Subject: CHN analyzers for coal laboratories, 150 a year

We buy for the laboratories of the public power and district heating utilities. They need a benchtop elemental analyzer that burns weighed fuel samples and reports carbon, hydrogen and nitrogen to ISO 29541. An autosampler carousel must feed it, so that it runs unattended. We expect to call off 150 a year. The order goes by open tender to the cheapest offer that meets every limit, and our price aim is EUR 36,000 each.

Samples are coal, coke and ash wrapped in tin foil, up to 8 mm across, 16 mm high and 1 g. The carousel has 36 stations and turns at 60 degrees a second. It must be able to turn 140 g of samples, as we may stack more on it later. Combustion is in oxygen at 950 °C.

The benches are 900 mm high. Each place is 700 mm wide and 850 mm deep, with 800 mm under the shelf, and bears 125 kg. Staff load samples standing, no higher than 1.6 m above the floor. Rooms reach 35 °C and the air carries coal dust.

Each place has single-phase 220 V, 25 A, 5.5 kW. Helium, oxygen and a drive gas arrive in 1/4 inch tube at 0.25 MPa. A laboratory PC controls the instrument through a wired serial link. The waste gas goes to a hose.

Laboratory staff clear out ash and renew the absorbents and the reduction copper themselves. Ash may take one hand tool, the others none, and no gas line to the sample feeder may have to be undone for the ash.

The instrument must comply with IEC 61010-1. Staff must not be able to reach hot or live parts, and heating must cut out by itself if it runs away.

**Design reasoning**

**Where a falling sample wants the furnace**

The feeder decides the layout. A foil ball can be pushed into a horizontal tube or dropped into a vertical one. Dropping needs no pusher in the hot zone, so I stack carousel, lock and furnace on one vertical line.

That stack could stand inside the cabinet with the carousel on its roof. With a 720 mm cabinet on a 900 mm bench, the samples would then lie above 1.62 m, over the limit. I put the furnace in its own housing in front instead. The top of the carousel's disc comes to 469 mm, or 1.37 m above the floor. The housing reaches 147 mm past the cabinet's right side, and a front foot stands under it.

Behind a door on the left is a column for the tubes that staff renew. A bulkhead divides the cabinet: ballast and detectors on the left, most valves and electrics on the right.

A straight vertical tube would need a hot gas joint at its bottom. A quartz U-tube, 38 mm outside with legs 75 mm apart, has both ends on top and lifts out. The sample burns in the first leg at 950 °C, and the second holds reagent at 850 °C. Trough-shaped heaters open towards each other, so the tube can pass.

I estimate a loss of 310 W. The housing fan gives 135 m³/h in free air, which that heat would warm by 310/(1.2 × 1005 × 0.0375) = 7 K. The front cover's 154 slots open 94 cm², about the fan's own annulus, and the housing's side has 70 more.

**Carousel and sample lock**

Thirty-six 10 mm pockets on a 132 mm circle stand 11.5 mm apart, which leaves webs of 1.5 mm. Two shorter rings would need two drop holes. The samples slide on a fixed tray and fall through an 11 mm hole. Left open, they would gather coal dust while they wait, so a clear lid rests on the disc's rim and turns with it.

A motor on the carousel's axle would stand outside the loader bracket. I hang a 20 mm long NEMA 17 motor inside it and drive by belt, 20 to 60 teeth. Disc, lid, dial and 140 g of samples have about 0.002 kg m² of inertia. Reaching 60°/s in 0.1 s takes 0.02 N m, and the motor offers 3 × 0.14 = 0.42 N m before losses. A station is 16⅔ full motor steps, so positions are counted from a Hall sensor's home mark and not added up.

Air must stay out of the furnace, so the sample passes two doors, of which one is always shut. A ball valve would do, but its cavity can trap foil. I use a flat slide above and a half-round plunger below. They are 24.4 mm apart, so a 16 mm sample fits between them while oxygen flushes the space.

One 22 N wave spring presses a floating PTFE seat onto each door. The land has 50 mm², so it presses with 0.44 MPa against gas at 0.05 MPa, and the spring takes up wear.

Drive gas is on the bench already, so air cylinders move the doors. Electric axes would cost more and need drivers. At 0.25 MPa the slide's two 10 mm bores push with 39 N and pull with 25 N, against about 8 N of drag. The gate's single bore gives 19 N shutting and 16 N opening. I estimate 10 N of drag, and gas at 50 kPa adds 154 mm² × 0.05 = 7.7 N, so shutting takes about 18 N. That margin is thin, and a tenth of lost pressure uses it up: the gate's cylinder must get a wider bore.

The head must stay cool above a flange that I estimate at 135 °C. Two phenolic bars, 12 mm high, pass about 0.02 W/K together. The lance holder's steel neck has a 1 mm wall and passes about 0.11 W/K, and the steel dowels and bolts add about 0.08. Aluminium spacers would pass nearly 10 W/K.

**Five litres of gas, five millilitres measured**

Measuring the whole burn in a helium stream would take much helium and copper for a 1 g sample. I collect the gas, let it mix, and dose 5 ml of it into helium. A gram of pure carbon makes 27.3/12 = 2.3 l of CO2 at 60 °C, and excess oxygen needs room too. A 150 mm bore and 283 mm stroke hold 5.0 l.

A bag would be cheaper but has no defined volume, so I choose a glass cylinder with an aluminium piston. At 12 kPa the gas lifts with 17,670 mm² × 0.012 = 212 N, against an estimated 125 N of ring friction and weight. At 50 kPa the hoop stress in the 5 mm glass is 0.05 × 75/5 = 0.75 MPa. Aluminium end plates on four M8 rods close it, and a draw-wire encoder reads the stroke.

The ballast's oven and the infrared cells run at 60 °C, as 5 l hold too little water at 50 °C. The nitrogen detector runs at 50 °C. All are at least 15 K above the hottest room, so they can be controlled by heating alone if the cabinet's inside stays cooler than they are. Its temperature is to be measured. The gas lines before the ballast are heated to keep water in the gas, by sleeves and plates that stop at 70 °C. Gilded brass cells measure H2O and CO2 by infrared. Nitrogen is measured by thermal conductivity after hot copper and a trap.

**What 150 a year and the price allow**

The price aim rules out moulds and press tools, except cheap steel-rule dies for foam and gaskets. The cabinet is laser-cut and folded DC01 sheet on a welded tube frame, powder coated. Its bulkhead is 4.76 mm thick, so M4 threads get nearly seven turns and most units need no nuts. The furnaces' own sheet parts are stainless or galvanised. Most blocks and round parts are milled or turned from aluminium, and insulating pads are cut from phenolic sheet. The door's finger cup is printed in nylon, which needs no mould.

Valves, cylinders, regulators, heaters, glass, supplies and the dosing valve are bought. Three drilled manifolds carry nine valves and save tube joints.

**Assembly, cables and the operator's jobs**

The frame is welded and coated first. Most valves and electrics go in through the open sides, infrared cells through the open top, and the ballast slides in on its plinth. The furnace is closed round its heaters, then the U-tube is lowered in from above. The loading head is built on the bench and bolted on as one.

Most heater leads run low on the right, most signal leads higher up. The head's tubes and leads hang in loops with 250 mm of slack. To clear ash, staff lift off lid and disc, undo two knurled M4 bolts by hand, lay the head aside and pull out the lance. The upper crucible's rim lies 157 mm below the flange's top, so the crucibles come out with long tongs. Reagent tubes push up and swing out of their holders. The copper tube comes out after four thumb screws.

A limit relay, a 160 °C thermostat and a switch behind the front cover lie in series with the heater contactor's coil. Filters cover the top inlet and the lower rear fan.

**Check against the brief**

- Width 700 mm: met with the door shut, 635 mm over its hinges, and with it open, 676 mm. The hinges stop it at 90°, as at 110° it would take about 754 mm.
- Depth 850 mm: met with the door shut, 747 mm from carousel to regulators, about 776 mm with the cord's bend. The door swings up to 96 mm further forward, past the limit. Question to the buyer: may it pass 22 mm over the bench's edge?
- Height 800 mm: met, 722 mm over the screw heads.
- Mass 125 kg: met by estimate, 110 kg.
- Loading height 1.6 m: met, 1.37 m.
- 36 stations, 60°/s, 140 g: met for drive and disc. The pocket over the drop hole stays empty, so 35 samples are loaded at a time. Further layers are not designed. Running unattended is missed for a full load of ash: 35 g take about 35 ml when loose, and the upper crucible holds 16 ml. It must become larger.
- Samples 8 × 16 mm, 1 g: they fit the whole drop path. The tallest stand 2.8 mm above the disc. Burning a full gram is met up to about 7.2 % hydrogen: 5 l at 60 °C hold 5 × 0.13 = 0.65 g of water. At 50 °C they would hold 0.41 g, enough for only 4.6 %. Richer samples must be weighed smaller. The tubes from the dosing valve to and between the infrared cells aren't heated, and gas saturated at 60 °C would leave dew in them. They must get heated sleeves too, and then be tested for dew.
- 950 °C: the heaters are rated for 1050 °C. Flange temperatures are to be tested. At 1050 °C I expect up to 185 °C there, above the phenolic's 175 °C, so 950 °C is the working limit.
- Supply 220 V, 25 A, 5.5 kW: met, with 1.9 kW of heaters and about 0.3 kW for the power supplies, together 2200/220 = 10 A.
- Gas inlets, waste hose and serial link: met. The pressure lost in the inlet regulators is to be tested, as the cylinder forces assume the full 0.25 MPa.
- Ash with one tool: met, as it takes only the tongs. Socket heads would need a hex key too, so the head's two bolts have knurled heads that stand above the tray and turn by hand. A ring groove under the disc passes over the front one. No gas line to the feeder is undone: met.
- Absorbents and copper with no tool: met for the absorbents in the column. The reagent in the furnace needs no tool either, as its four flange screws are knurled. Their heads are only 8 mm wide, to pass the deck's fixed insert. Whether the outlet flange can be laid aside on its heated line is to be tested. Missed for the copper: its tube rises to about 920 mm on its way out, so the instrument must first be drawn out from under the shelf. With 110 kg near the bench's edge that is dangerous: the reduction furnace and its guard must open in front by hand, to let the tube out through the door.
- Dust and 35 °C rooms: filters fitted, to be tested. The clear lift-off lid keeps dust off the waiting samples.
- Hot and live parts, heating cut-out: to be tested with the covers on. Missed with the head off, which takes no tool: no switch detects that, so staff must let the furnace cool first. Locking switches must hold the head and the column's door until both furnaces are cool, even without power, and keep the contactor off while either is open.
- ISO 29541 and IEC 61010-1: to be tested, with the gate's shutting force.
- EUR 36,000: not costed; parts and labour must be priced before release. Processes without moulds or costly press tools, air cylinders and the small helium dose serve it.

The model below doesn't have the locks, the front-opening reduction furnace, the wider gate cylinder, the larger crucible and the heated tubes at the infrared cells yet, and we won't release it until they are in. To be worked out are where the locks catch and what keeps them shut without power while a furnace is hot, and how the reduction furnace's heater, insulation and guard part in front.

design.py (build123d, millimetres) builds the pieces and their assembly, and ends with product, the parts list, where each made piece names the folder of its shop programs. Its other words: bodies: what moves as one, the first standing still; joins: how the copies of a body hold; joints: a tree, each at 0 in the pose drawn; holds_by: the pair that keeps a setting, or hand, or load; stops: copies that meet at the end of a range; couples: gears, screws, belts and cables; cables: drawn only; order: each copy with the way it comes from, and how far; show: about six seconds of the product at work; yearly: how many are made in a year; spec: the ratings, loads, sizes and flows of such a product; drives: what moves each axis; tools: tool points with their payload. Part 1 of 5:

FILE: design.py
"""Benchtop CHN combustion analyzer with a 36-station autosampler carousel.

The datum is on the floor under the front left post: x to the right, y to the rear, z up.
"""
import math
from functools import cache

from build123d import *


X, Y, Z = Vector(1, 0, 0), Vector(0, 1, 0), Vector(0, 0, 1)

# Stock and threads
FOIL, SKIN, WALL, PLATE = 0.91, 1.52, 1.9, 3.42  # 20, 16, 14 and 10 gauge sheet
THICK, LUG_T = 4.76, 6.35  # plate that is tapped M4 and M5
TUBE_A, TUBE_B, TUBE_WALL, TUBE_R = 22.225, 15.875, 1.5, 2  # frame tube 7/8 x 5/8 inch
PITCH = {3: 0.5, 4: 0.7, 5: 0.8, 8: 1.25, 12: 1}
TAP_DRILL = {3: 2.5, 4: 3.3, 5: 4.2, 8: 6.8, 12: 11}
CLEAR = {3: 3.4, 4: 4.5, 8: 9}
WASHER_T = {4: 0.8, 8: 1.6}
CLINCH_HOLE, DOWEL_HOLE = {3: 4.2, 4: 5.4}, 2.98  # the latter is reamed, and grips a dowel 3 m6
PORT, PORT_DEEP = 5, 6  # gas ports M5
BUSH_D = 25  # holes for cables and tubes

# Cabinet
CAB_W, CAB_D, CAB_H = 480, 432, 720
FOOT_D, FOOT_H = 42, 22
BEAM_TOP, BEAM_FRONT, BEAM_NOTCH = 44, -126, -48
BASE_TOP = 62
FRONT_FEET, REAR_FEET = [(61, -88), (588, -96)], [(45, 390), (435, 390)]
BULKHEAD_X, BULKHEAD_TOP = 280, 690
GAP, PANEL_EDGE = 1.5, 10
LATCH_IN, LATCH_SPAN, LATCH_DEEP, LATCH_D = 20, 48, 9, 11
RAIL_Z = CAB_H - TUBE_A
SIDE_L, SIDE_Y = CAB_D - TUBE_A - TUBE_B, (CAB_D + TUBE_A - TUBE_B) / 2  # the opening between the posts
TOP_W, TOP_L = CAB_W - 2 * TUBE_B, CAB_D - 2 * TUBE_A  # the opening between the rails
SIDE_LATCH_Z, SIDE_SCREW_Y, SIDE_SCREW_Z = 369, 168, 50
TOP_SLOT, TOP_SLOT_PITCH, TOP_SLOTS, TOP_SLOTS_X = (26, 4.5), (12, 40), (10, 8), 126
FILTER_HALF, FILTER_STUDS = (64, 175), [(sx * 40, sy * 166) for sx in (-1, 1) for sy in (-1, 1)]
GRILLE_SLOT, GRILLE_PITCH, GRILLE_SLOTS = (48, 6), (52, 9), (2, 10)

# Column, door and fascia
COL_W, COL_FRONT = 244, -108
COL_BACK = -WALL - SKIN
VENT_D, VENT_PITCH, VENT_HOLES, VENT_AT = 3.5, (7, 6), (21, 12), (116, -55)
LID_LIP, LID_SCREW_X, LID_SCREW_Z = 40, 62, 690  # the column's lid comes off to let the reduction tube out
DOOR_BACK, DOOR_FRONT, DOOR_Z, DOOR_R = -110, -158, 45, 8
DOOR_OPENS = 90
PULL_Y, PULL_Z, PULL_W, PULL_H, PULL_DEEP = -121, 440, 16, 54, 10
HINGE_Y, HINGE_Z, HINGE_L, HINGE_HOLES = (COL_FRONT + DOOR_BACK) / 2, (160, 385, 610), 50, (15, 16)
LEAF_T = 3
CATCH_Z, CATCH_H = 665, 8
FASCIA_X, FASCIA_Y, FASCIA_Z, FASCIA_R = (246, 266), -10, 399, 10

# Furnace housing, about its middle
HOUSE_X, HOUSE_Y, HOUSE_W, HOUSE_D = 447, -120, 360, 218
HOUSE_R, HOUSE_SEAM, COVER_Z = 28, -66, 40
RIM_Z, RIM_H, RIM_W, RIM_LEDGE, DECK_Z = 390.5, 7.5, 8, 22, 396.5
FLOOR_Z = BEAM_TOP + THICK
SLOT_L, SLOT_W, SLOT_PITCH = 25, 2.5, 9.1
FRONT_SLOTS, FRONT_ROW_PITCH, FRONT_ROWS_Z = (22, 7), 38.2, 244
SIDE_SLOTS, SIDE_ROW_PITCH, SIDE_ROWS_Z, SIDE_TOP_ROW_Z, SIDE_SLOTS_Y = (10, 6), 36.4, 183, 360, 20
DECK_HOLE, DECK_HOLE_PITCH, DECK_HOLES, DECK_HOLES_AT = 4, 9.5, (3, 8), (-137, -35)
TAB_IN, TAB_W = 15, 24
SHELL_WINDOW, COLLAR_W, COLLAR_T = (-142, 21, 62, 378), 10, 12  # x0, x1, z0, z1, and the foam round it
FILLER_Y, FILLER_Z, FILLER_SCREWS = (-163, -100), (372, 395), (-152, -122)

# Combustion furnace, about the middle between the legs of its tube
DROP_X, DROP_Y = 490, -118  # the line along which a sample falls
LEGS = 75
FURNACE_X = DROP_X - LEGS / 2
CASE_W, CASE_D, CASE_LIP, CASE_SCREW_X = 215, 170, 20, 80
U_OD, U_ID, U_BEND_Z, U_LEDGE_Z, U_TOP = 38, 32, 130, 135, 360
HEATER_OD, HEATER_ID, HEATER_ARM, HEATER_Z, HEATER_L, HEATER_LEADS = 72, 52, 31, 135, 160, (20, 45)  # open towards each other, so that the tube lifts out
STOPPER_T, STOPPER_Z, STOPPER_EARS = 12, 310, (10, 28)  # the plug between the legs: its blade, its shoulder, and the ears on which it hangs
CRUCIBLE_D, CRUCIBLE_H, BED_H, WOOL_H = 30, 40, 105, 25
TOP_PLATE_T, FLANGE_Z, FLANGE_D, FLANGE_H, FLANGE_SOCKET = 6.35, 346, 69, 26, 16
FLANGE_SCREWS = [(13, -25), (-13, 25)]  # with both flanges off, plug and tube lift out through the top plate's slot
PROBE_OFF, PROBE_L, PROBE_HOLE, THERMOSTAT_AT = 22.5, 100, 3.6, (60, 50)  # each thermocouple passes beside its leg, and ends between tube and heater
PROBE_X, PROBE_Z, BOSS_D, BOSS_H = LEGS / 2 + PROBE_OFF, HEATER_Z + HEATER_L / 2, 12, 8
COIL_D, COIL_WALL, COIL_R, COIL_PITCH, COIL_TURNS, COIL_LEGS = 4, 0.5, 14, 7, 7, (51, 28)  # 0.7 m of bare tube cool the gas from 430 to under 200 C
TUBE_GRIP, UNION_L = 7, 26  # a tube goes so far into a compression fitting
CASE_H, FLANGE_TOP = FLANGE_Z - TOP_PLATE_T - FLOOR_Z, FLANGE_Z + FLANGE_H
BREAK_W, BREAK_H = 11, 12
GATE_BASE = FLANGE_TOP + BREAK_H
LANCE_D, LANCE_L, LANCE_HEAD, LANCE_SEAT = 15, 175, (20, 4), 4.5
CRUCIBLE_PORT, PLUG_BORE, PLUG_DEEP, PLUG_L, PLUG_ROOT, PLUG_GROOVE = 32, 35, 8, 6, 31.7, 2.7  # the lance's holder plugs the port through which the crucibles come out
NECK_D, GRIP_D, GRIP_H, GRIP_TOP = 18, 30, 6, GATE_BASE - 0.1
LANCE_Z = GRIP_TOP - LANCE_SEAT + LANCE_HEAD[1]

# Loading head, about the drop line
DROP_D = 11  # for capsules and foil balls up to 8 across and 16 high
GATE_X, GATE_HALF, GATE_Z = (-40, 28), 15.875, 404
GATE_SCREWS = [(sx * 22, sy * 11) for sx in (-1, 1) for sy in (-1, 1)]
HEAD_BOLTS, HEAD_DOWELS = [(-12, -20), (12, 20)], [(-22, 0), (22, 0)]  # the head lifts off as one, on the slack of its tubes and leads
HEAD_KNOB = (12, 12, 20)  # the bolts' knurled heads: diameter, and from where to where above the bridge
PLUNGER_D, PLUNGER_X, PLUNGER_RING, GATE_STROKE = 14, (-19, 21.5), 6, 20
PLUNGER_FLAT, PLUNGER_THREAD, ROD_THREAD = 9.5, (6.2, 7.5), 5  # beyond its ring the plunger is a half round, and the sample lies on the flat
GATE_LEAD_IN, GATE_VENT = 0.7, (-38, 408.5)  # the vent by its x and z
FEED_Z, PURGE_Z = 391, 414.5  # oxygen enters under the gate, and over it to flush the sample's chamber through the vent valve
PURGE_X, PURGE_D, PURGE_RISE = -6.5, 2.2, 0.9  # inlet and vent open above the gate seat's ring
GATE_FLANGE_T, GATE_FLANGE_H, GATE_FLANGE_SCREW, PEN_L = 6.35, 20, 11.5, 58
HEAD_Z, HEAD_T = 420, 8
HEAD_TOP = HEAD_Z + HEAD_T
BRACKET_X, BRACKET_Y, BRACKET_ENDS, BRACKET_Z = (-38, 52), (-60.5, 34), (9, -27), 392  # it dips through the deck without touching it
BRACKET_EAR = (-53, -45, 14)  # y0, y1, height
DECK_GAP, DECK_BACK, DECK_NOTCH = 1.2, 29.5, (-48, 17.5)  # the deck's opening: round the bracket, behind the gate block, round the gate flange
INSERT_X, INSERT_BUSH, INSERT_SCREWS = (-98, -20), (-76, 63), [(-88, 92), (-30, 92)]
BRACKET_SCREWS = [((BRACKET_X[0], y), -X) for y in (-53, -32)] + [((x, BRACKET_Y[1]), Y) for x in (14, 36)]
ARM_X, ARM_HALF = -140, 20
TWIN_X, TWIN_H, TWIN_SCREWS, TWIN_PORTS, SLIDE_STROKE = (-139, -69), 15, (-128, -83), (-123, -77), 25
YOKE_X, YOKE_Z, YOKE_SCREW = (-68, -60), (3.5, 14), 4.5
SLIDE_HALF, SLIDE_END, SLIDE_GAP, SLIDE_H = 14, 14, 0.4, 12  # its seat holds the slide up against the bridge
STRIP_X, STRIP_Y, STRIP_L, STRIP_W, STRIP_T = -10, 10.3, 44, 4, 2
BRIDGE_X, BRIDGE_HALF, BRIDGE_H, BRIDGE_SCREW = (-33, 50), 25, 17, (23, 20)
SEAL_GROOVE, SEAL_DEEP, DROP_SEAL, LANCE_SEAL, CELL_SEAL = 2.381, 1.4, 25, 25, 16.8  # face seals of 1.8 cord, by their mean diameter
# Both doors of the sample lock shut on floating PTFE seats, which one wave spring pushes apart with 22 N: it takes up tolerance and wear
SEAT_BORE, SEAT_D, SEAT_LAND, SEAT_ROOT, SEAT_GROOVE, SEAT_LEAD_IN, SEAT_FLOOR = 18, 17.75, 13.6, 15.4, 2, 0.6, GATE_Z - 0.5  # the seats still float when the head is warm
GATE_SEAT_L, SEAT_RING, SPRING_L, SPRING_BITE = 10.7, 2, 7.1, 0.2  # a seat's ring lies so far from the spring
SPRING_Z = GATE_Z + GATE_SEAT_L
SLIDE_SEAT_L = HEAD_TOP + SLIDE_GAP - SPRING_Z - SPRING_L

# Carousel
POCKETS, POCKET_D, POCKET_R = 36, 10, 66
AXIS_X, AXIS_Y = DROP_X, DROP_Y - POCKET_R
TRAY_Z = HEAD_TOP + BRIDGE_H
TRAY_D, TRAY_H, TRAY_FLOOR = 154, 14, 11
DISC_D, DISC_H, DISC_LIFT, DISC_RING_Z, DISC_CORD = 150, 12.7, 0.5, 9.2, 3
DISC_Z = TRAY_Z + TRAY_FLOOR + DISC_LIFT
DIAL_D, DIAL_T, TICK_R = 113, FOIL, (40, 55)
INDEX_R = (30, 38)  # the mark that points to the drive dowel's hole
BEARING_ID, BEARING_OD, BEARING_W = 8, 16, 5  # 688
HUB_D, HUB_Z, HUB_SPIGOT, SPIGOT_L, DOWEL_R = 30, (11.5, 14.5), 12, 8.5, 10.5  # the spigot guides the disc before it meets the dowel
HOME_AT, HOME_SLEEVE = (-26, 24), 27  # Hall sensor and magnet, from the carousel's axis
BELT_PITCH, BELT_TEETH, SMALL_TEETH, LARGE_TEETH, BELT_CENTRES = 2, 79, 20, 60, 36.78  # GT2
PULLEY_L, PULLEY_Z = 16, HEAD_TOP + 0.5
MOTOR_Y = -37.5
MOTOR_X = math.sqrt(BELT_CENTRES**2 - (POCKET_R + MOTOR_Y) ** 2)
MOTOR_PILOT, MOTOR_HOLES = 22, 31  # NEMA 17
MOTOR_SCREWS = [(sx * MOTOR_HOLES / 2, sy * MOTOR_HOLES / 2) for sx in (-1, 1) for sy in (-1, 1)]

# Ballast and its oven
BALLAST_X, BALLAST_Y, BALLAST_BORE, BALLAST_OD, BALLAST_STROKE = 150, 270, 150, 160, 283
END_D, END_T, END_RECESS, TIE_PCD, TIE_L = 200, 19, 5, 180, 365
LEG_D, LEG_L, GASKET_T, BALLAST_PORT = 19.05, 50, 2, 40
PISTON_H, PISTON_GLAND, PISTON_BANDS, BAND_W, BAND_T = 30, (3.1, 4.6), (4.5, 25.5), 4, 1.55  # one O-ring, with oxygen-safe grease, between two guide bands
BAND_PLAY, BAND_JOINT = 0.3, 5  # room for piston and bands to grow in the oven's heat, which the glass hardly follows
BAND_ROOT = BALLAST_BORE - BAND_PLAY - 2 * BAND_T
PLINTH_X, PLINTH_HALF, PLINTH_T, PLINTH_SCREWS = (-114, 82), 110, 10, [(x, sy * 102) for x in (-100, 40) for sy in (-1, 1)]
GLASS_END = GASKET_T - 0.4  # the cap nuts set this squeeze, whatever the length of the glass
DISH_D, DISH = 132, 0.5  # lets the gas reach the piston's face while it lies on an end plate
BOTTOM_Z = BASE_TOP + PLINTH_T + LEG_L
PISTON_Z = BOTTOM_Z + END_T - END_RECESS
LID_Z = PISTON_Z + PISTON_H + BALLAST_STROKE + END_T - END_RECESS
TIES = [(TIE_PCD / 2 * math.cos(math.radians(a)), TIE_PCD / 2 * math.sin(math.radians(a))) for a in (45, 135, 225, 315)]
OVEN_X, OVEN_HALF, OVEN_H, OVEN_LIP, MAT_T = 24, 125, 578, 18, 10
OVEN_PORT = (225, 235)  # x, and height from the oven's middle
OVEN_BUSHINGS, BULKHEAD_MAT_Z = [(280, 520), (280, 600)], 135  # in the bulkhead, by y and z

# Detectors, reagent tubes and valves
CELL_W, CELL_L, CELL_H, CELL_BORE, CELL_PORT, CELL_SCREW = 31.75, 150, 25.4, 8, 58, (10, 45)
CELL_ROW, WARM_W, WARM_T, WARM_HEATER_X, PAD_T = (-36, 0, 36), 108, 12.7, 7, 8
PAD_RIM, PAD_BAR = 5, 14  # the warm plate lies only on a rim and two bars of its pad
CARTRIDGE_BORE, CARTRIDGE_D, WARM_HEATER_L = 6.5, 6.46, 60  # the cartridges lie in reamed holes, with heat paste
WARM_SENSOR_X, TCD_SENSOR_X, SENSOR_THREAD = -10, 23, 8  # each block has a Pt100 of its own
TCD_W, TCD_L, TCD_H, TCD_CELL, TCD_PORTS, TCD_SCREW, TCD_PAD_T = 63.5, 38, 25.4, 13, (2, -11), 25, 10
TCD_HEATER_L, TCD_LEADS = 30, [(-TCD_CELL, 44), (TCD_CELL, 44), (TCD_SENSOR_X, -41), (0, -42.5)]
JACKET, JACKET_LAYERS, JACKET_ROOM = (100, 120), 4, 46
REAGENT_OD, REAGENT_ID, REAGENT_OUT = 20, 17, 52
REAGENT_X, REAGENT_Z, REAGENT_L = (142, 177, 212), 250, 250  # dose trap, helium scrubber, dust filter
FILTER_HEATER_Z, FILTER_HEATER_L = 263, 210
HEAT_PAD_T, HEAT_PLATE_T, HOLDER_PLATE, VALVE_PLATE = 6, 3, (32, 19), (40, 20)  # the dust filter's holders and the fill valve stand on heating plates, over phenolic pads
WARMED = HEAT_PAD_T + HEAT_PLATE_T
COPPER_X, COPPER_Z, COPPER_L = 65, 200, 400
CAP_W, CAP_FOOT, CAP_SCREW = 72, 6.35, 29  # the reduction tube's cap comes off from the front, and the tube is drawn up out of its furnace
HOLDER_W, HOLDER_SCREW, LOWER_HOLDER, UPPER_HOLDER, HOLDER_RING = 31.75, 10, (19.05, 10), (31.75, 25), 5  # holders: height, socket
HOLDER_BORE, HOLDER_LEAD_IN, HOLDER_LAND, HOLDER_ROOM = 21.5, 0.8, 7.8, 26  # a reagent tube, up to 20.25 across, is pushed up into the room and swings out by 7 degrees
CAN_D, CAN_WALL, CAN_Z, CAN_L, CAN_END, CAN_SCREW = 88.9, 1.5, 260, 260, 25, (34, 15)
CAN_PLAY, WOUND_L, WOUND_SEAT = 1, 230, 11  # can and heater tube stand on their lower ends, and are free to grow upward when hot
BLANKET_L, HEATER_BORE = CAN_L / 2 - CAN_END, 25  # the blanket is parted where the heater's leads cross it
SHEATH_D, SHEATH_R, SHEATH_L, SHEATH_LUG = 1.5, 11.5, 100, 60  # the thermocouple hangs between quartz and heater, behind 2.5 of alumina from the winding
GUARD_HALF, GUARD_FRONT, GUARD_BACK, GUARD_SHORT, GUARD_H, GUARD_SLOTS = 56, -90, 49.5, 70, 380, (10, 7)  # about the can's middle
MANIFOLD_L, MANIFOLD_W, MANIFOLD_H, STATIONS, GALLERY_Z, OUTLET_Z = 80, 31.75, 25.4, (-25, 0, 25), 9, 17
MANIFOLD_SCREWS = [(-12.5, 10.5), (12.5, 10.5)]
VALVE_SCREWS, METER_L, METER_FOOT = [(-15, 0), (15, 0)], 50, 4

# Electrics
SINK_W, SINK_L, SINK_H, SINK_T, RELAY_PITCH, RELAY_HOLES = 80, 250, 25, 6, 47, 47.6
SINK_SCREWS = [(sx * 35, sy * 115) for sx in (-1, 1) for sy in (-1, 1)]
DIN_L, DIN_W, DIN_H = 230, 35, 7.5  # mounting rail EN 60715
RAIL_SIZES = {  # width, height, depth, and the depth of the shoulders that carry the terminals
    "Limit relay": (22.5, 90, 100, 80), "Contactor": (45, 80, 92, 70), "Terminals": (90, 62, 52, 42), "Breaker": (36, 85, 78, 52),
    "Analog supply": (70, 100, 110, 90), "Drive supply": (40, 125, 118, 100), "Fuse block": (56, 76, 62, 45),
}
RELAY_POSTS = [(22, -13), (22, 13), (-22, 13)]  # the load's two terminals, and the control plug
FAN_S, FAN_T, FAN_HOLES, FAN_BORE = 120, 25, 105, 116
FAN_SCREWS = [(sx * FAN_HOLES / 2, sy * FAN_HOLES / 2) for sx in (-1, 1) for sy in (-1, 1)]
SWITCH_PLATE, SWITCH_BODY, SWITCH_SHAFT = (64, 6), (58, 49.6), 12  # cam switch 32 A: square and depth, and its hole
SWITCH_SCREWS = [(sx * 24, sy * 24) for sx in (-1, 1) for sy in (-1, 1)]
EARTH_TAB_H = 11
BOARD_T, STANDOFF_H = 1.6, 10
CONTROLLER, DETECTOR_BOARD = (160, 110), (110, 70)
CONTROLLER_HOLES = [(x, y) for x in (-75, 0, 75) for y in (-50, 50)]
DETECTOR_HOLES = [(x, y) for x in (-50, 0, 50) for y in (-30, 30)]
PLUG_H = 7  # keyed JST sockets, by their middles; on a board, only sockets of one pin-out share a series and a number of poles
CONTROLLER_PLUGS = {
    **{f"valve {k + 1}": (10 * k - 70, -41) for k in range(13)}, **{f"relay {k + 1}": (68, 10 * k - 30) for k in range(5)},
    **{f"pressure {k + 1}": (13 * k - 53, 41) for k in range(3)}, "home": (-66, 41), "reed 1": (-15, 41), "reed 2": (-5, 41),
    "encoder": (9, 41), "pc": (24, 41), "motor": (48, 41), "supply": (66, 41), "link": (-62, 10), "vent valve": (-66, -17), "TCD heater": (-54, -17),
    "exhaust valve": (-42, -17), "helium": (-62, 24),
}
DETECTOR_PLUGS = {
    **{f"source {k + 1}": (10 * k - 40, -22) for k in range(3)}, **{f"detector {k + 1}": (10 * k - 5, -22) for k in range(3)},
    **{f"filament {k + 1}": (10 * k + 30, -22) for k in range(2)}, **{f"couple {k + 1}": (9 * k - 33, 22) for k in range(3)},
    **{f"platinum {k + 1}": (9 * k - 6, 22) for k in range(3)}, "supply": (-43, 22), "link": (34, 22),
}


# ---------------------------------------------------------------- where things stand
def facing(at, way, x=None):
    """A place whose z axis points along way."""
    return Location(Plane(origin=at, x_dir=x or (Y if abs(way.X) > 0.5 else X), z_dir=way))


def spots(places, points, z=0):
    return [place * Pos(x, y, z) for place in places for x, y in points]


def left(y, z):
    """On the bulkhead's left face, the analytical side."""
    return facing((BULKHEAD_X, y, z), -X, -Y)


def right(y, z):
    """On the bulkhead's right face, the side of valves and electrics."""
    return facing((BULKHEAD_X + THICK, y, z), X, Y)


def rear(x, z):
    """On the outside of the rear panel."""
    return facing((x, CAB_D + SKIN, z), Y, -X)


OVER = Rot(0, 180, 0)
DATUM = Pos(0, 0, 0)
HOUSE, FURNACE = Pos(HOUSE_X, HOUSE_Y, 0), Pos(FURNACE_X, DROP_Y, 0)
DROP, AXLE, BALLAST = Pos(DROP_X, DROP_Y, 0), Pos(AXIS_X, AXIS_Y, 0), Pos(BALLAST_X, BALLAST_Y, 0)
SECOND_LEG, HEAD = DROP * Pos(-LEGS, 0, 0), DROP * Pos(0, 0, HEAD_TOP)
MOTOR = DROP * Pos(MOTOR_X, MOTOR_Y, HEAD_Z)
TOP = Pos(CAB_W / 2, CAB_D / 2, CAB_H)
SIDES = [facing((CAB_W, SIDE_Y, 0), X, Y), facing((0, SIDE_Y, 0), -X, -Y)]
TOP_LATCHES = [Rot(0, 0, a) * Pos(0, span / 2 - LATCH_IN) for a, span in ((0, TOP_L), (90, TOP_W), (180, TOP_L), (270, TOP_W))]
SIDE_LATCHES = [Pos(0, RAIL_Z - LATCH_IN)] + [Pos(s * (SIDE_L / 2 - LATCH_IN), SIDE_LATCH_Z) * Rot(0, 0, -90 * s) for s in (-1, 1)]
LATCHES = [TOP * p for p in TOP_LATCHES] + [side * p for side in SIDES for p in SIDE_LATCHES]
SIDE_TABS = [Pos(s * (HOUSE_W / 2 - TAB_IN), y) * Rot(0, 0, -90 * s) for s in (-1, 1) for y in (-45, 60)]
FRONT_TABS = [Pos(x, TAB_IN - HOUSE_D / 2) * Rot(0, 0, 180) for x in (-130, 130)]
HINGES = [Pos(0, HINGE_Y, z) for z in HINGE_Z]
CATCH = facing((COL_W - SKIN - LATCH_IN, DOOR_BACK, CATCH_Z), -Y, -Z)
CASE_HALVES = [FURNACE * Pos(0, 0, FLOOR_Z) * Rot(0, 0, a) for a in (180, 0)]
GATE_FACE = DROP * facing((GATE_X[0], 0, GATE_Z), -X, -Y)
PLUNGER = DROP * facing((PLUNGER_X[0], 0, GATE_Z), X)
PEN = GATE_FACE * Pos(0, 0, GATE_FLANGE_T)
OUTLET = SECOND_LEG * Pos(0, 0, FLANGE_TOP) * Rot(0, 0, 180)
COIL = OUTLET * Pos(11 - TUBE_GRIP, 0, 8)
PROBES = [FURNACE * facing((s * PROBE_X, -CASE_D / 2, PROBE_Z), -Y) for s in (-1, 1)]
OVEN_MID = BASE_TOP + OVEN_H / 2
OVEN_SIDES = [Pos(0, BALLAST_Y, OVEN_MID) * Rot(a, 0, 0) for a in (0, 180)]
WARM, TCD, DOSER = left(78, 440), left(78, 220), left(335, 565)
CELLS = spots([WARM], [(x, 0) for x in CELL_ROW], PAD_T + WARM_T)
CELL_ENDS = [c * facing((0, s * CELL_L / 2, CELL_H / 2), Y * s) for s in (-1, 1) for c in CELLS]
TUBE_Y = COL_BACK - REAGENT_OUT
TUBES = [(x, TUBE_Y - out, REAGENT_Z, REAGENT_L) for x, out in zip(REAGENT_X, (0, 0, WARMED))] + [(COPPER_X, TUBE_Y, COPPER_Z, COPPER_L)]
TUBE_TOPS = [Pos(x, y, z + length - LOWER_HOLDER[1]) * OVER for x, y, z, length in TUBES]
CAN = Pos(COPPER_X, TUBE_Y, CAN_Z)
CAN_TOP, FILL_SEAT = CAN * Pos(0, 0, CAN_L + SKIN), left(195, 98) * Rot(0, 0, 90)
MANIFOLDS = [right(200, 370), right(200, 460), right(330, 460)]  # oxygen, air, air
AIR_STATIONS = spots(MANIFOLDS[1:], [(x, 0) for x in STATIONS], MANIFOLD_H)  # the last one drives the ballast's piston
EARTH_POINT = Pos(385, 380, BASE_TOP)
EARTH_TAGS = [EARTH_POINT * Pos(0, 0, 3.2), WARM * facing((-25, -CELL_L / 2, PAD_T + WARM_T / 2), -Y) * Rot(0, 0, 90)]  # between two nuts, and on the warm plate
FAN_SEATS = [facing((372, 0, 230), Y)] + [facing((380, CAB_D, z), -Y) for z in (270, 460)]
SINK, RAILS = right(91, 205), [right(272, 130), right(272, 262)]
MAIN_SWITCH, FILTER = rear(405, 160), TOP * Pos(TOP_SLOTS_X, 0, -SKIN)
BONDS = [  # each cover and each case of a heater has an earth lead of its own: its tab, and the tab on the frame
    ("Side panel-1", facing((CAB_W - SKIN, 130, 200), -X)), ("Base-1", Pos(420, 130, BASE_TOP)),
    ("Side panel-2", facing((SKIN, 70, 200), X)), ("Base-1", Pos(120, 70, BASE_TOP)),
    ("Top cover-1", facing((100, 100, CAB_H - SKIN), -Z)), ("Front wall-1", facing((100, 0, 660), Y)),
    ("Front cover-1", facing((590, HOUSE_Y - HOUSE_D / 2 + SKIN, 90), Y)), ("Housing floor-1", Pos(590, -150, FLOOR_Z)),
    ("Furnace case-2", facing((FURNACE_X - CASE_W / 2, -150, 100), -X)), ("Housing floor-1", Pos(300, -150, FLOOR_Z)),
    ("Deck-1", facing((598, -140, DECK_Z - SKIN), -Z)), ("Housing shell-1", facing((HOUSE_X + HOUSE_W / 2 - SKIN, -170, 330), -X)),
    ("Can bracket-1", facing((86, -120, CAN_Z - SKIN), -Z)), ("Column-1", facing((86, COL_BACK, 225), -Y)),
    ("Door skin-1", facing((SKIN, -135, 700), X)), ("Column-1", facing((SKIN, -85, 655), X)),
    ("Bulkhead-1", left(133, 305)),  # for the warm plate's tag
]

AT = {
    "Base": [DATUM], "Front beam": [DATUM], "Bulkhead": [DATUM], "Front wall": [DATUM], "Rear panel": [DATUM], "Column": [DATUM],
    "Fascia": [DATUM], "Fascia cap": [Pos(0, 0, CAB_H - SKIN)],
    "Column lid": [DATUM], "Lid screw": [facing((COL_W / 2 + s * LID_SCREW_X, COL_BACK - SKIN, LID_SCREW_Z), -Y) for s in (-1, 1)],
    "Front foot boss": spots([DATUM], FRONT_FEET, FOOT_H), "Rear foot boss": spots([DATUM], REAR_FEET, FOOT_H),
    "Foot": spots([DATUM], FRONT_FEET + REAR_FEET, FOOT_H),
    "Post": [Pos(x, TUBE_A / 2, FOOT_H) * Rot(0, 0, 90) for x in (TUBE_B / 2, CAB_W - TUBE_B / 2)] + [Pos(x, CAB_D - TUBE_B / 2, FOOT_H) for x in (TUBE_A / 2, CAB_W - TUBE_A / 2)],
    "Side rail": [facing((x, 0, CAB_H - TUBE_A / 2), Y, Z) for x in (TUBE_B / 2, CAB_W - TUBE_B / 2)],
    "Cross rail": [facing((TUBE_B, y, CAB_H - TUBE_B / 2), X) for y in (TUBE_A / 2, CAB_D - TUBE_A / 2)],
    "Lug": spots(LATCHES, [(0, 0)], -SKIN - LATCH_DEEP) + [CATCH * Pos(0, 0, -CATCH_H), CATCH * Pos(0, 0, LUG_T)],
    "Top cover": [TOP], "Side panel": SIDES,
    "Air filter": [FILTER * Pos(0, 0, -MAT_T)], "Filter frame": [FILTER * Pos(0, 0, -MAT_T - FOIL)],
    "Filter stud": spots([FILTER], FILTER_STUDS), "Filter nut": [p * OVER for p in spots([FILTER], FILTER_STUDS, -MAT_T - FOIL)],
    "Latch retainer": spots(LATCHES, [(0, 0)], -SKIN), "Latch stud": LATCHES,
    "Latch screw": spots(LATCHES, [(-LATCH_SPAN / 2, 0), (LATCH_SPAN / 2, 0)]),
    "Panel screw": spots(SIDES, [(-SIDE_SCREW_Y, SIDE_SCREW_Z), (SIDE_SCREW_Y, SIDE_SCREW_Z)]),
    # door
    "Door skin": [DATUM], "Door cap": [Pos(0, 0, DOOR_Z), Pos(0, 0, CAB_H - SKIN)],
    "Finger cup": [facing((COL_W - SKIN, PULL_Y, PULL_Z), X)], "Door magnet": [CATCH * Pos(0, 0, -CATCH_H)],
    "Hinge fixed leaf": HINGES, "Hinge moving leaf": HINGES,
    "Hinge screw": [h * facing((0, sy * HINGE_HOLES[0], sz * HINGE_HOLES[1]), -X) for sy in (1, -1) for h in HINGES for sz in (-1, 1)],
    # furnace housing
    "Housing floor": [HOUSE * Pos(0, 0, BEAM_TOP)], "Housing shell": [HOUSE], "Front cover": [HOUSE],
    "Tab": [HOUSE * Pos(0, 0, RIM_Z) * p for p in SIDE_TABS + FRONT_TABS] + [HOUSE * Pos(0, 0, BEAM_TOP) * p for p in FRONT_TABS],
    "Cover peg": [HOUSE * Pos(0, 0, BEAM_TOP - PLATE) * p * OVER for p in FRONT_TABS],  # they stay in the cover, and stand in holes of the floor
    "Rim": [HOUSE * Pos(0, 0, RIM_Z)], "Deck": [HOUSE * Pos(0, 0, DECK_Z - SKIN)],
    "Rim screw": [HOUSE * Pos(0, 0, DECK_Z - SKIN) * p for p in SIDE_TABS], "Cover screw": [HOUSE * Pos(0, 0, DECK_Z - SKIN) * p for p in FRONT_TABS],
    "Deck insert": [DROP * Pos(0, 0, DECK_Z - SKIN)], "Insert screw": spots([DROP], INSERT_SCREWS, DECK_Z),
    "Duct collar": [facing((HOUSE_X, (HOUSE_Y + HOUSE_D / 2 - WALL + COLLAR_T) / 2, 0), -Y)],
    "Filler": [Pos(HOUSE_X - HOUSE_W / 2, 0, 0)],
    "Filler screw": [facing((HOUSE_X - HOUSE_W / 2 - SKIN, y, FILLER_Z[0] + 7), -X) for y in FILLER_SCREWS],
    "Cover switch": [HOUSE * Pos(-112, SKIN - HOUSE_D / 2, FLOOR_Z)],
    # combustion furnace
    "Furnace case": CASE_HALVES, "Insulation block": CASE_HALVES[:1], "Ported block": CASE_HALVES[1:], "Combustion tube": [FURNACE], "Furnace plug": [FURNACE],
    "Case screw": spots(CASE_HALVES, [(s * CASE_SCREW_X, -CASE_D / 2 - 11) for s in (-1, 1)], WALL),
    "Furnace heater": [DROP * Pos(0, 0, HEATER_Z), SECOND_LEG * Pos(0, 0, HEATER_Z) * Rot(0, 0, 180)],
    "Crucible": [DROP * Pos(0, 0, U_LEDGE_Z + k * CRUCIBLE_H) for k in (0, 1)],
    "Wool plug": [SECOND_LEG * Pos(0, 0, z) for z in (U_LEDGE_Z, U_LEDGE_Z + WOOL_H + BED_H)],
    "Reagent bed": [SECOND_LEG * Pos(0, 0, U_LEDGE_Z + WOOL_H)],
    "Top plate": [FURNACE * Pos(0, 0, FLANGE_Z - TOP_PLATE_T)],
    "Top plate screw": spots(CASE_HALVES, [(s * CASE_SCREW_X, -CASE_D / 2 + 12) for s in (-1, 1)], CASE_H + TOP_PLATE_T),
    "Probe boss": PROBES, "Thermocouple": spots(PROBES, [(0, 0)], BOSS_H), "Thermostat": spots([FURNACE], [THERMOSTAT_AT], FLANGE_Z),
    "Head flange": [DROP * Pos(0, 0, FLANGE_Z)], "Outlet flange": [SECOND_LEG * Pos(0, 0, FLANGE_Z)],
    "Tube seal": spots([DROP, SECOND_LEG], [(0, 0)], FLANGE_Z + FLANGE_SOCKET / 2),
    "Flange screw": spots([DROP, SECOND_LEG], FLANGE_SCREWS, FLANGE_TOP), "Outlet elbow": [OUTLET],
    "Cooling coil": [COIL], "Coil union": [COIL * facing((sum(COIL_LEGS) - TUBE_GRIP, COIL_TURNS * COIL_PITCH, 0), X)],
    "Head dowel": spots([DROP], HEAD_DOWELS, FLANGE_TOP - 5), "Lance": [DROP * Pos(0, 0, LANCE_Z)], "Lance seal": [DROP * Pos(0, 0, (GATE_BASE + GRIP_TOP - SEAL_DEEP) / 2)],
    "Lance holder": [DROP * Pos(0, 0, FLANGE_TOP - PLUG_DEEP)], "Plug seal": [DROP * Pos(0, 0, FLANGE_TOP - PLUG_DEEP + PLUG_L / 2)],
    # loading head
    "Heat break": spots([DROP], HEAD_DOWELS, FLANGE_TOP), "Break screw": [p * OVER for p in spots([DROP], GATE_SCREWS, FLANGE_TOP + 3.5)],
    "Vent valve": [DROP * facing((GATE_X[1], 0, PURGE_Z), X)],
    "Gate block": [DROP * Pos(0, 0, GATE_BASE)], "Gate plunger": [PLUNGER],
    "Plunger seal": [PLUNGER * Pos(0, 0, PLUNGER_RING)],
    "Gate flange": [GATE_FACE], "Gate flange screw": spots([PEN], [(-GATE_FLANGE_SCREW, 0), (GATE_FLANGE_SCREW, 0)]),
    "Gate cylinder": [PEN], "Gate rod": [PEN],
    "Drop seal": [DROP * Pos(0, 0, HEAD_Z - SEAL_DEEP / 2)], "Seat spring": [DROP * Pos(0, 0, SPRING_Z - SPRING_BITE)],
    "Gate seat": [DROP * Pos(0, 0, GATE_Z)], "Gate seal": [DROP * Pos(0, 0, SPRING_Z - SEAT_RING)],
    "Slide seat": [HEAD * Pos(0, 0, SLIDE_GAP) * OVER], "Slide seal": [DROP * Pos(0, 0, SPRING_Z + SPRING_L + SEAT_RING)],
    "Head plate": [DROP * Pos(0, 0, HEAD_Z)], "Head screw": spots([HEAD], GATE_SCREWS, -4.5), "Head bolt": spots([HEAD], HEAD_BOLTS, BRIDGE_H),
    "Loader bracket": [DROP], "Bracket screw": [DROP * facing((x, y, HEAD_Z + HEAD_T / 2), way) for (x, y), way in BRACKET_SCREWS],
    "Slide cylinder": [HEAD], "Slide rods": [HEAD], "Slide": [HEAD], "Bridge": [HEAD],
    "Cylinder screw": [DROP * Pos(x, 0, HEAD_Z) * OVER for x in TWIN_SCREWS],
    "Yoke screw": spots([HEAD], [(sum(YOKE_X) / 2, s * YOKE_SCREW) for s in (-1, 1)], YOKE_Z[1] - 3.5),
    "Guide strip": spots([HEAD], [(STRIP_X, s * STRIP_Y) for s in (-1, 1)], SLIDE_H - STRIP_T / 2),
    "Bridge screw": spots([HEAD], [(s * BRIDGE_SCREW[0], BRIDGE_SCREW[1]) for s in (-1, 1)], BRIDGE_H),
    # carousel
    "Stepper motor": [MOTOR], "Motor shaft": [MOTOR], "Motor screw": spots([MOTOR], MOTOR_SCREWS[1::2], HEAD_T - 3.5),
    "Front motor screw": spots([MOTOR], MOTOR_SCREWS[::2], HEAD_T),
    "Small pulley": [MOTOR * Pos(0, 0, PULLEY_Z - HEAD_Z)], "Small set screw": [MOTOR * facing((0, 7, PULLEY_Z - HEAD_Z + 3.5), Y)],
    "Large pulley": [AXLE * Pos(0, 0, PULLEY_Z)], "Large set screw": [AXLE * facing((0, 9.5, PULLEY_Z + 3.5), Y)],
    "Belt": [AXLE * Pos(0, 0, PULLEY_Z + 11.5) * Rot(0, 0, math.degrees(math.acos(MOTOR_X / BELT_CENTRES)))],
    "Tray": [AXLE * Pos(0, 0, TRAY_Z)], "Hub shaft": [AXLE * Pos(0, 0, TRAY_Z)], "Bearing spacer": [AXLE * Pos(0, 0, PULLEY_Z + PULLEY_L)],
    "Tray screw": spots([HEAD], [(s * BRIDGE_SCREW[0], -BRIDGE_SCREW[1]) for s in (-1, 1)], BRIDGE_H + TRAY_FLOOR - 4.5),
    "Bearing outer ring": [AXLE * Pos(0, 0, TRAY_Z + TRAY_FLOOR - k * BEARING_W) for k in (2, 1)],
    "Bearing inner ring": [AXLE * Pos(0, 0, TRAY_Z + TRAY_FLOOR - k * BEARING_W) for k in (2, 1)],
    "Drive dowel": [AXLE * Pos(DOWEL_R, 0, TRAY_Z + HUB_Z[0])], "Home sensor": [AXLE * Pos(*HOME_AT, TRAY_Z)],
    "Carousel disc": [AXLE * Pos(0, 0, DISC_Z)], "Disc ring": [AXLE * Pos(0, 0, DISC_Z + DISC_RING_Z)],
    "Dial": [AXLE * Pos(0, 0, DISC_Z + DISC_H - DIAL_T)], "Home magnet": [AXLE * Pos(*HOME_AT, DISC_Z + 0.2)],
    "Carousel lid": [AXLE * Pos(0, 0, DISC_Z + DISC_H)],
    # ballast and oven
    "Ballast plinth": [BALLAST * Pos(0, 0, BASE_TOP)], "Plinth screw": spots([BALLAST], PLINTH_SCREWS, BASE_TOP + PLINTH_T),
    "Ballast leg": spots([BALLAST], TIES, BASE_TOP + PLINTH_T),
    "Leg washer": [p * OVER for p in spots([BALLAST], TIES, BASE_TOP)], "Leg screw": [p * OVER for p in spots([BALLAST], TIES, BASE_TOP - WASHER_T[8])],
    "Ballast bottom": [BALLAST * Pos(0, 0, BOTTOM_Z)], "Ballast lid": [BALLAST * Pos(0, 0, LID_Z) * OVER],
    "Ballast gasket": [BALLAST * Pos(0, 0, z) for z in (PISTON_Z, PISTON_Z + PISTON_H + BALLAST_STROKE - GASKET_T)],
    "Ballast glass": [BALLAST * Pos(0, 0, PISTON_Z + GLASS_END)], "Ballast piston": [BALLAST * Pos(0, 0, PISTON_Z)],
    "Piston seal": [BALLAST * Pos(0, 0, PISTON_Z + PISTON_H / 2)], "Guide band": [BALLAST * Pos(0, 0, PISTON_Z + z - BAND_W / 2) for z in PISTON_BANDS],
    "Tie rod": spots([BALLAST], TIES, LID_Z + 8), "Cap nut": spots([BALLAST], TIES, LID_Z),
    "Wire encoder": [BALLAST * Pos(0, 0, LID_Z)], "Wire eye": [BALLAST * Pos(0, 0, PISTON_Z + PISTON_H - 10)],
    "Relief valve": [BALLAST * Pos(-1.5 * BALLAST_PORT, 0, LID_Z), DROP * facing((0, -GATE_HALF, FEED_Z), -Y)],  # for drive gas, and for oxygen
    "Ballast sensor": [BALLAST * Pos(0, 0, BOTTOM_Z) * OVER],
    "Oven side": OVEN_SIDES, "Side mat": OVEN_SIDES, "Oven cover": OVEN_SIDES[:1], "Cover mat": OVEN_SIDES[:1], "Roof mat": OVEN_SIDES[:1], "Bulkhead mat": [DATUM],
    "Oven screw": [OVEN_SIDES[0] * facing((OVEN_X - SKIN, sy * (OVEN_HALF + 9), sz * 240), -X) for sy in (-1, 1) for sz in (-1, 1)],
    "Oven plug": [OVEN_SIDES[1] * facing((OVEN_PORT[0], WALL - OVEN_HALF, s * OVEN_PORT[1]), Y) for s in (-1, 1)],
    "Oven heater": [left(228, 565)], "Dosing valve": [DOSER], "Dosing rotor": [DOSER], "Dosing loop": [DOSER],
    # detectors
    "Cell pad": [WARM], "Warm plate": [WARM * Pos(0, 0, PAD_T)], "Infrared cell": CELLS, "Cell mat": [WARM * Pos(0, 0, PAD_T + WARM_T + CELL_H)],
    "Plate heater": [WARM * facing((WARM_HEATER_X, -CELL_L / 2, PAD_T + WARM_T / 2), -Y)],
    "Block sensor": [WARM * facing((WARM_SENSOR_X, -CELL_L / 2, PAD_T + WARM_T / 2), -Y), TCD * facing((TCD_SENSOR_X, -TCD_L / 2, TCD_PAD_T + TCD_H / 2), -Y)],
    "Cell screw": spots(CELLS, [CELL_SCREW, (-CELL_SCREW[0], -CELL_SCREW[1])], CELL_H),
    "Infrared source": CELL_ENDS[:3], "Infrared detector": CELL_ENDS[3:], "Cell seal": spots(CELL_ENDS, [(0, 0)], -SEAL_DEEP / 2),
    "TCD pad": [TCD], "TCD block": [TCD * Pos(0, 0, TCD_PAD_T)], "TCD cover": [TCD],
    **{name: spots([TCD], [(-TCD_SCREW, 0), (TCD_SCREW, 0)], TCD_PAD_T + TCD_H + z) for name, z in (("TCD washer", 0), ("TCD screw", WASHER_T[4]))},
    "TCD heater": [TCD * facing((0, -TCD_L / 2, TCD_PAD_T + TCD_H / 2), -Y)],
    "Filament": [TCD * facing((s * TCD_CELL, TCD_L / 2, TCD_PAD_T + TCD_H / 2), Y) for s in (-1, 1)],
    "TCD jacket": [TCD * Pos(0, 0, k * MAT_T) for k in range(JACKET_LAYERS)], "TCD lid": [TCD * Pos(0, 0, JACKET_LAYERS * MAT_T)],
    # reduction furnace and reagent tubes
    "Reduction can": [CAN], "Reduction heater": [CAN * Pos(0, 0, CAN_END - WOUND_SEAT)], "Reduction blanket": [CAN * Pos(0, 0, CAN_END), CAN * Pos(0, 0, CAN_L - CAN_END) * OVER],
    "Reduction thermocouple": [CAN_TOP], "Probe screw": [CAN_TOP * Pos(0, -SHEATH_LUG, 1)], "Probe nut": [CAN_TOP * Pos(0, -SHEATH_LUG, -SKIN) * OVER],
    "Can bracket": [CAN, CAN * Pos(0, 0, CAN_L) * OVER], "End insulator": [CAN, CAN * Pos(0, 0, CAN_L) * OVER],
    "Heater socket": [CAN * facing((0, -CAN_D / 2, CAN_L / 2), -Y)], "Furnace guard": [CAN * Pos(0, 0, CAN_L / 2)],
    "Lower holder": [Pos(x, y, z + LOWER_HOLDER[1]) for x, y, z, length in TUBES],
    "Upper holder": TUBE_TOPS[:3], "Tube cap": TUBE_TOPS[3:], "Filter heater": [Pos(*TUBES[2][:2], FILTER_HEATER_Z)],
    "Tube cap screw": [TUBE_TOPS[3] * facing((s * CAP_SCREW, REAGENT_OUT - CAP_FOOT, -LOWER_HOLDER[0] / 2), -Y) for s in (-1, 1)],
    "Reagent tube": [Pos(x, y, z) for x, y, z, length in TUBES[:3]], "Sorbent": [Pos(x, y, z + WOOL_H) for x, y, z, length in TUBES[:3]],
    "Reduction tube": [Pos(COPPER_X, TUBE_Y, COPPER_Z)], "Copper packing": [Pos(COPPER_X, TUBE_Y, CAN_Z + CAN_END)],
    "Tube plug": [Pos(COPPER_X, TUBE_Y, z) for z in (CAN_Z, CAN_Z + CAN_L - CAN_END)],
    # valves
    "Manifold": MANIFOLDS, "Manifold screw": spots(MANIFOLDS, MANIFOLD_SCREWS, MANIFOLD_H),
    "Oxygen valve": spots(MANIFOLDS[:1], [(x, 0) for x in STATIONS], MANIFOLD_H), "Manifold valve": AIR_STATIONS[:-1], "Ballast valve": AIR_STATIONS[-1:],
    **{name: [MANIFOLDS[0] * facing((x, -MANIFOLD_W / 2, OUTLET_Z), -Y)] for name, x in zip(("Low flow orifice", "Purge orifice", "High flow orifice"), STATIONS)},
    "Line valve": [FILL_SEAT * Pos(0, 0, WARMED)] + [seat * Rot(0, 0, 90) for seat in (left(270, 88), left(345, 88), right(320, 660))] + [right(382, 565) * Rot(0, 0, -90)],  # fill, dose, vent, helium in and out
    "Valve pad": [FILL_SEAT], "Valve heater": [FILL_SEAT * Pos(0, 0, HEAT_PAD_T)], "Helium meter": [right(330, 565) * Rot(0, 0, -90)],
    "Ballast regulator": [right(330, 370) * Rot(0, 0, 90)], "Flow controller": [right(255, 660) * Rot(0, 0, 90)],
    "Pressure sensor": [m * facing((-MANIFOLD_L / 2, 0, GALLERY_Z), -X) for m in MANIFOLDS[:2]],
    "Inlet regulator": [rear(x, 650) for x in (320, 370, 420)], "PC socket": [rear(430, 570)], "Vent port": [rear(360, 570)],
    # electrics
    "Heat sink": [SINK], "Sink screw": spots([SINK], SINK_SCREWS, SINK_H),
    "Solid state relay": spots([SINK], [(0, k * RELAY_PITCH) for k in range(-2, 3)], SINK_H),
    "Mounting rail": RAILS, "Rail screw": spots(RAILS, [(8 - DIN_L / 2, 0), (DIN_L / 2 - 8, 0)], 1),
    "Limit relay": [RAILS[0] * Pos(-88, 0)], "Contactor": [RAILS[0] * Pos(-52, 0)], "Terminals": [RAILS[0] * Pos(17, 0)], "Breaker": [RAILS[0] * Pos(82, 0)],

    "Analog supply": [RAILS[1] * Pos(-55, 0)], "Drive supply": [RAILS[1] * Pos(20, 0)], "Fuse block": [RAILS[1] * Pos(72, 0)],
    "Mains filter": [Pos(425, 290, BASE_TOP) * Rot(0, 0, 90)], "Cord gland": [rear(425, 90)],
    "Earth stud": [EARTH_POINT * Pos(0, 0, -PLATE) * OVER], "Earth nut": [EARTH_POINT], "Earth tag": EARTH_TAGS,
    "Earth washer": spots(EARTH_TAGS, [(0, 0)], 1), "Earth lock nut": spots(EARTH_TAGS[:1], [(0, 0)], 1.9), "Earth screw": spots(EARTH_TAGS[1:], [(0, 0)], 1.9),
    "Earth tab": [place for piece, place in BONDS],
    "Main switch": [MAIN_SWITCH], "Main switch plate": [MAIN_SWITCH], "Main switch knob": [MAIN_SWITCH], "Main switch screw": spots([MAIN_SWITCH], SWITCH_SCREWS, SWITCH_PLATE[1] - 2.5),
    "Fan": [FAN_SEATS[0], FAN_SEATS[1] * Pos(0, 0, FAN_T) * Rot(180, 0, 0), FAN_SEATS[2]], "Intake filter": [FAN_SEATS[1] * Pos(0, 0, -SKIN) * OVER],
    "Controller board": [right(118, 600) * Pos(0, 0, STANDOFF_H)], "Detector board": [left(70, 630) * Pos(0, 0, STANDOFF_H)],
    "Tube grommet": [facing((x, COL_BACK, z), -Y) for x, z in ((185, 590), (150, 130), (100, 130))],
    "Bushing": [facing((110, COL_BACK, CAN_Z + CAN_L / 2), -Y)]
    + [facing((x, 0, z), Y) for x in (320, 360, 400, 440) for z in (100, 360)]
    + [right(y, z) for y, z in ((25, 560), (25, 345), (30, 100), *OVEN_BUSHINGS)]
    + [facing((HOUSE_X - HOUSE_W / 2 + SKIN, -85, 345), X)]
    + [OVEN_SIDES[0] * facing((OVEN_PORT[0], -OVEN_HALF, s * OVEN_PORT[1]), -Y) for s in (-1, 1)]
    + [facing((105, COL_BACK, 565), -Y), facing((COL_W - SKIN, -85, 345), -X), DROP * Pos(*INSERT_BUSH, DECK_Z)],
}
HOLDERS = [(p, LOWER_HOLDER[0]) for p in AT["Lower holder"]] + [(p, UPPER_HOLDER[0]) for p in AT["Upper holder"]] + [(p, LOWER_HOLDER[0]) for p in AT["Tube cap"]]
HOLDER_BACKS = [p * facing((0, REAGENT_OUT, -high / 2), Y) for p, high in HOLDERS[:-1]]
FILTER_BACKS, HOLDER_HOLES = HOLDER_BACKS[2::4], [(-HOLDER_SCREW, 0), (HOLDER_SCREW, 0)]
BOARD_POSTS = spots(AT["Controller board"], CONTROLLER_HOLES) + spots(AT["Detector board"], DETECTOR_HOLES)
AT.update({
    "Holder seal": [p * Pos(0, 0, -HOLDER_RING) for p, high in HOLDERS],
    "Holder screw": spots([p for p in HOLDER_BACKS if p not in FILTER_BACKS], HOLDER_HOLES, -COL_BACK), "Warm holder screw": spots(FILTER_BACKS, HOLDER_HOLES, WARMED - COL_BACK),
    "Holder heater": FILTER_BACKS, "Holder pad": spots(FILTER_BACKS, [(0, 0)], HEAT_PLATE_T),
    "Can screw": [p * facing((s * CAN_SCREW[0], REAGENT_OUT - SKIN, -CAN_SCREW[1]), -Y) for p in AT["Can bracket"] for s in (-1, 1)],
    "Guard screw": [p * facing((0, GUARD_FRONT - FOIL, -CAN_SCREW[1]), -Y) for p in AT["Can bracket"]],
    "Guard nut": [p * facing((0, GUARD_FRONT + SKIN, -CAN_SCREW[1]), Y) for p in AT["Can bracket"]],
    "Unit screw": spots(AT["Line valve"][1:] + AT["Ballast regulator"] + AT["Flow controller"], VALVE_SCREWS, 3) + spots(AT["Oven heater"] + [DOSER], [(0, -38), (0, 38)], 3)
    + spots(AT["Helium meter"], VALVE_SCREWS, METER_FOOT), "Warm valve screw": spots(AT["Line valve"][:1], VALVE_SCREWS, 3),
    "Filter screw": spots(AT["Mains filter"], [(-52, 0), (52, 0)], 3), "Switch screw": spots(AT["Cover switch"], [(-9, 24), (-9, 40)], 3),
    "TCD cover screw": spots([TCD], [(0, s * (JACKET[1] / 2 + 12)) for s in (-1, 1)], SKIN),
    "Relay screw": spots(AT["Solid state relay"], [(-RELAY_HOLES / 2, 0), (RELAY_HOLES / 2, 0)], 3),
    "Fan stud": spots(FAN_SEATS[:1], FAN_SCREWS, -WALL) + spots(FAN_SEATS[1:], FAN_SCREWS, -SKIN), "Fan nut": spots(FAN_SEATS, FAN_SCREWS, FAN_T),
    "Standoff": [p * Pos(0, 0, -STANDOFF_H) for p in BOARD_POSTS], "Board screw": [p * Pos(0, 0, BOARD_T) for p in BOARD_POSTS],
    "Panel nut": [p * Pos(0, 0, -SKIN) * OVER for p in AT["Inlet regulator"] + AT["PC socket"] + AT["Vent port"]], "Gland nut": [AT["Cord gland"][0] * Pos(0, 0, -SKIN) * OVER],
    "Holder fitting": [p * Pos(0, 0, -high) * OVER for p, high in HOLDERS],
    "Cell fitting": spots(CELLS, [(0, -CELL_PORT), (0, CELL_PORT)], CELL_H),
    "TCD fitting": spots([TCD], [(s * TCD_CELL, y) for s in (-1, 1) for y in TCD_PORTS], TCD_PAD_T + TCD_H),
    "Manifold fitting": [m * facing((x, -MANIFOLD_W / 2, OUTLET_Z), -Y) for m in MANIFOLDS[1:] for x in STATIONS]
    + [m * facing((MANIFOLD_L / 2, 0, GALLERY_Z), X) for m in MANIFOLDS] + [MANIFOLDS[2] * facing((-MANIFOLD_L / 2, 0, GALLERY_Z), -X)],
    "Head elbow": [DROP * facing((x, GATE_HALF, z), Y) * Rot(0, 0, 180) for x, z in ((0, FEED_Z), (PURGE_X, PURGE_Z))], "Gate elbow": [PEN * Pos(0, 0, PEN_L) * Rot(0, 0, 180)],
    "Elbow": [HEAD * facing((x, ARM_HALF - 0.5, TWIN_H / 2), Y, X) * Rot(0, 0, 90) for x in TWIN_PORTS]
    + [BALLAST * Pos(1.5 * BALLAST_PORT, 0, LID_Z)] + [BALLAST * facing((0, s * BALLAST_PORT, BOTTOM_Z), -Z) for s in (-1, 1)],
})
CLINCHED = {  # from head to nut
    "Panel screw": SKIN + PLATE, "Filter screw": 3 + PLATE, "Plinth screw": PLINTH_T + PLATE, "Oven screw": SKIN + WALL,
    "Can screw": 2 * SKIN + WALL, "Lid screw": 2 * SKIN + WALL, "Tube cap screw": CAP_FOOT + SKIN + WALL, "Top plate screw": TOP_PLATE_T + WALL,
}
AT["Clinch nut"] = [p * Pos(0, 0, -grip) * OVER for name, grip in CLINCHED.items() for p in AT[name]]
AT["Filler nut"] = [p * Pos(0, 0, -2 * SKIN) * OVER for p in AT["Filler screw"]]


# ---------------------------------------------------------------- features
def slab(x0, x1, y0, y1, z0, z1, mode=Mode.ADD):
    with Locations(((x0 + x1) / 2, (y0 + y1) / 2, (z0 + z1) / 2)):
        Box(abs(x1 - x0), abs(y1 - y0), abs(z1 - z0), mode=mode)


def pins(d, points, way, length, mode=Mode.ADD):
    """Cylinders that start at the points and run along way."""
    with Locations(*[facing(p, way) for p in points]):
        Cylinder(d / 2, length, align=(Align.CENTER, Align.CENTER, Align.MIN), mode=mode)


def bores(d, points, way, depth):
    pins(d, points, way, depth, Mode.SUBTRACT)


def drilled(d, points, way, depth):
    """Blind holes that end in the point of a 140 degree drill."""
    bores(d, points, way, depth)
    with Locations(*[facing(Vector(p) + way * depth, way) for p in points]):
        Cone(d / 2, 0, d / 2 * math.tan(math.radians(20)), align=(Align.CENTER, Align.CENTER, Align.MIN), mode=Mode.SUBTRACT)


def tapped(m, points, way, depth, pilot=None):
    """Blind threads; the tap drill goes three pitches further, or to the depth pilot."""
    bores(m, points, way, depth)
    drilled(TAP_DRILL[m], points, way, pilot or depth + 3 * PITCH[m])


def level(points, z):
    return [(x, y, z) for x, y in points]


def places_of(names, frame=DATUM):
    """Where the named copies stand, in a piece's own coordinates."""
    return [(frame.inverse() * p).position for name in names for p in AT[name]]
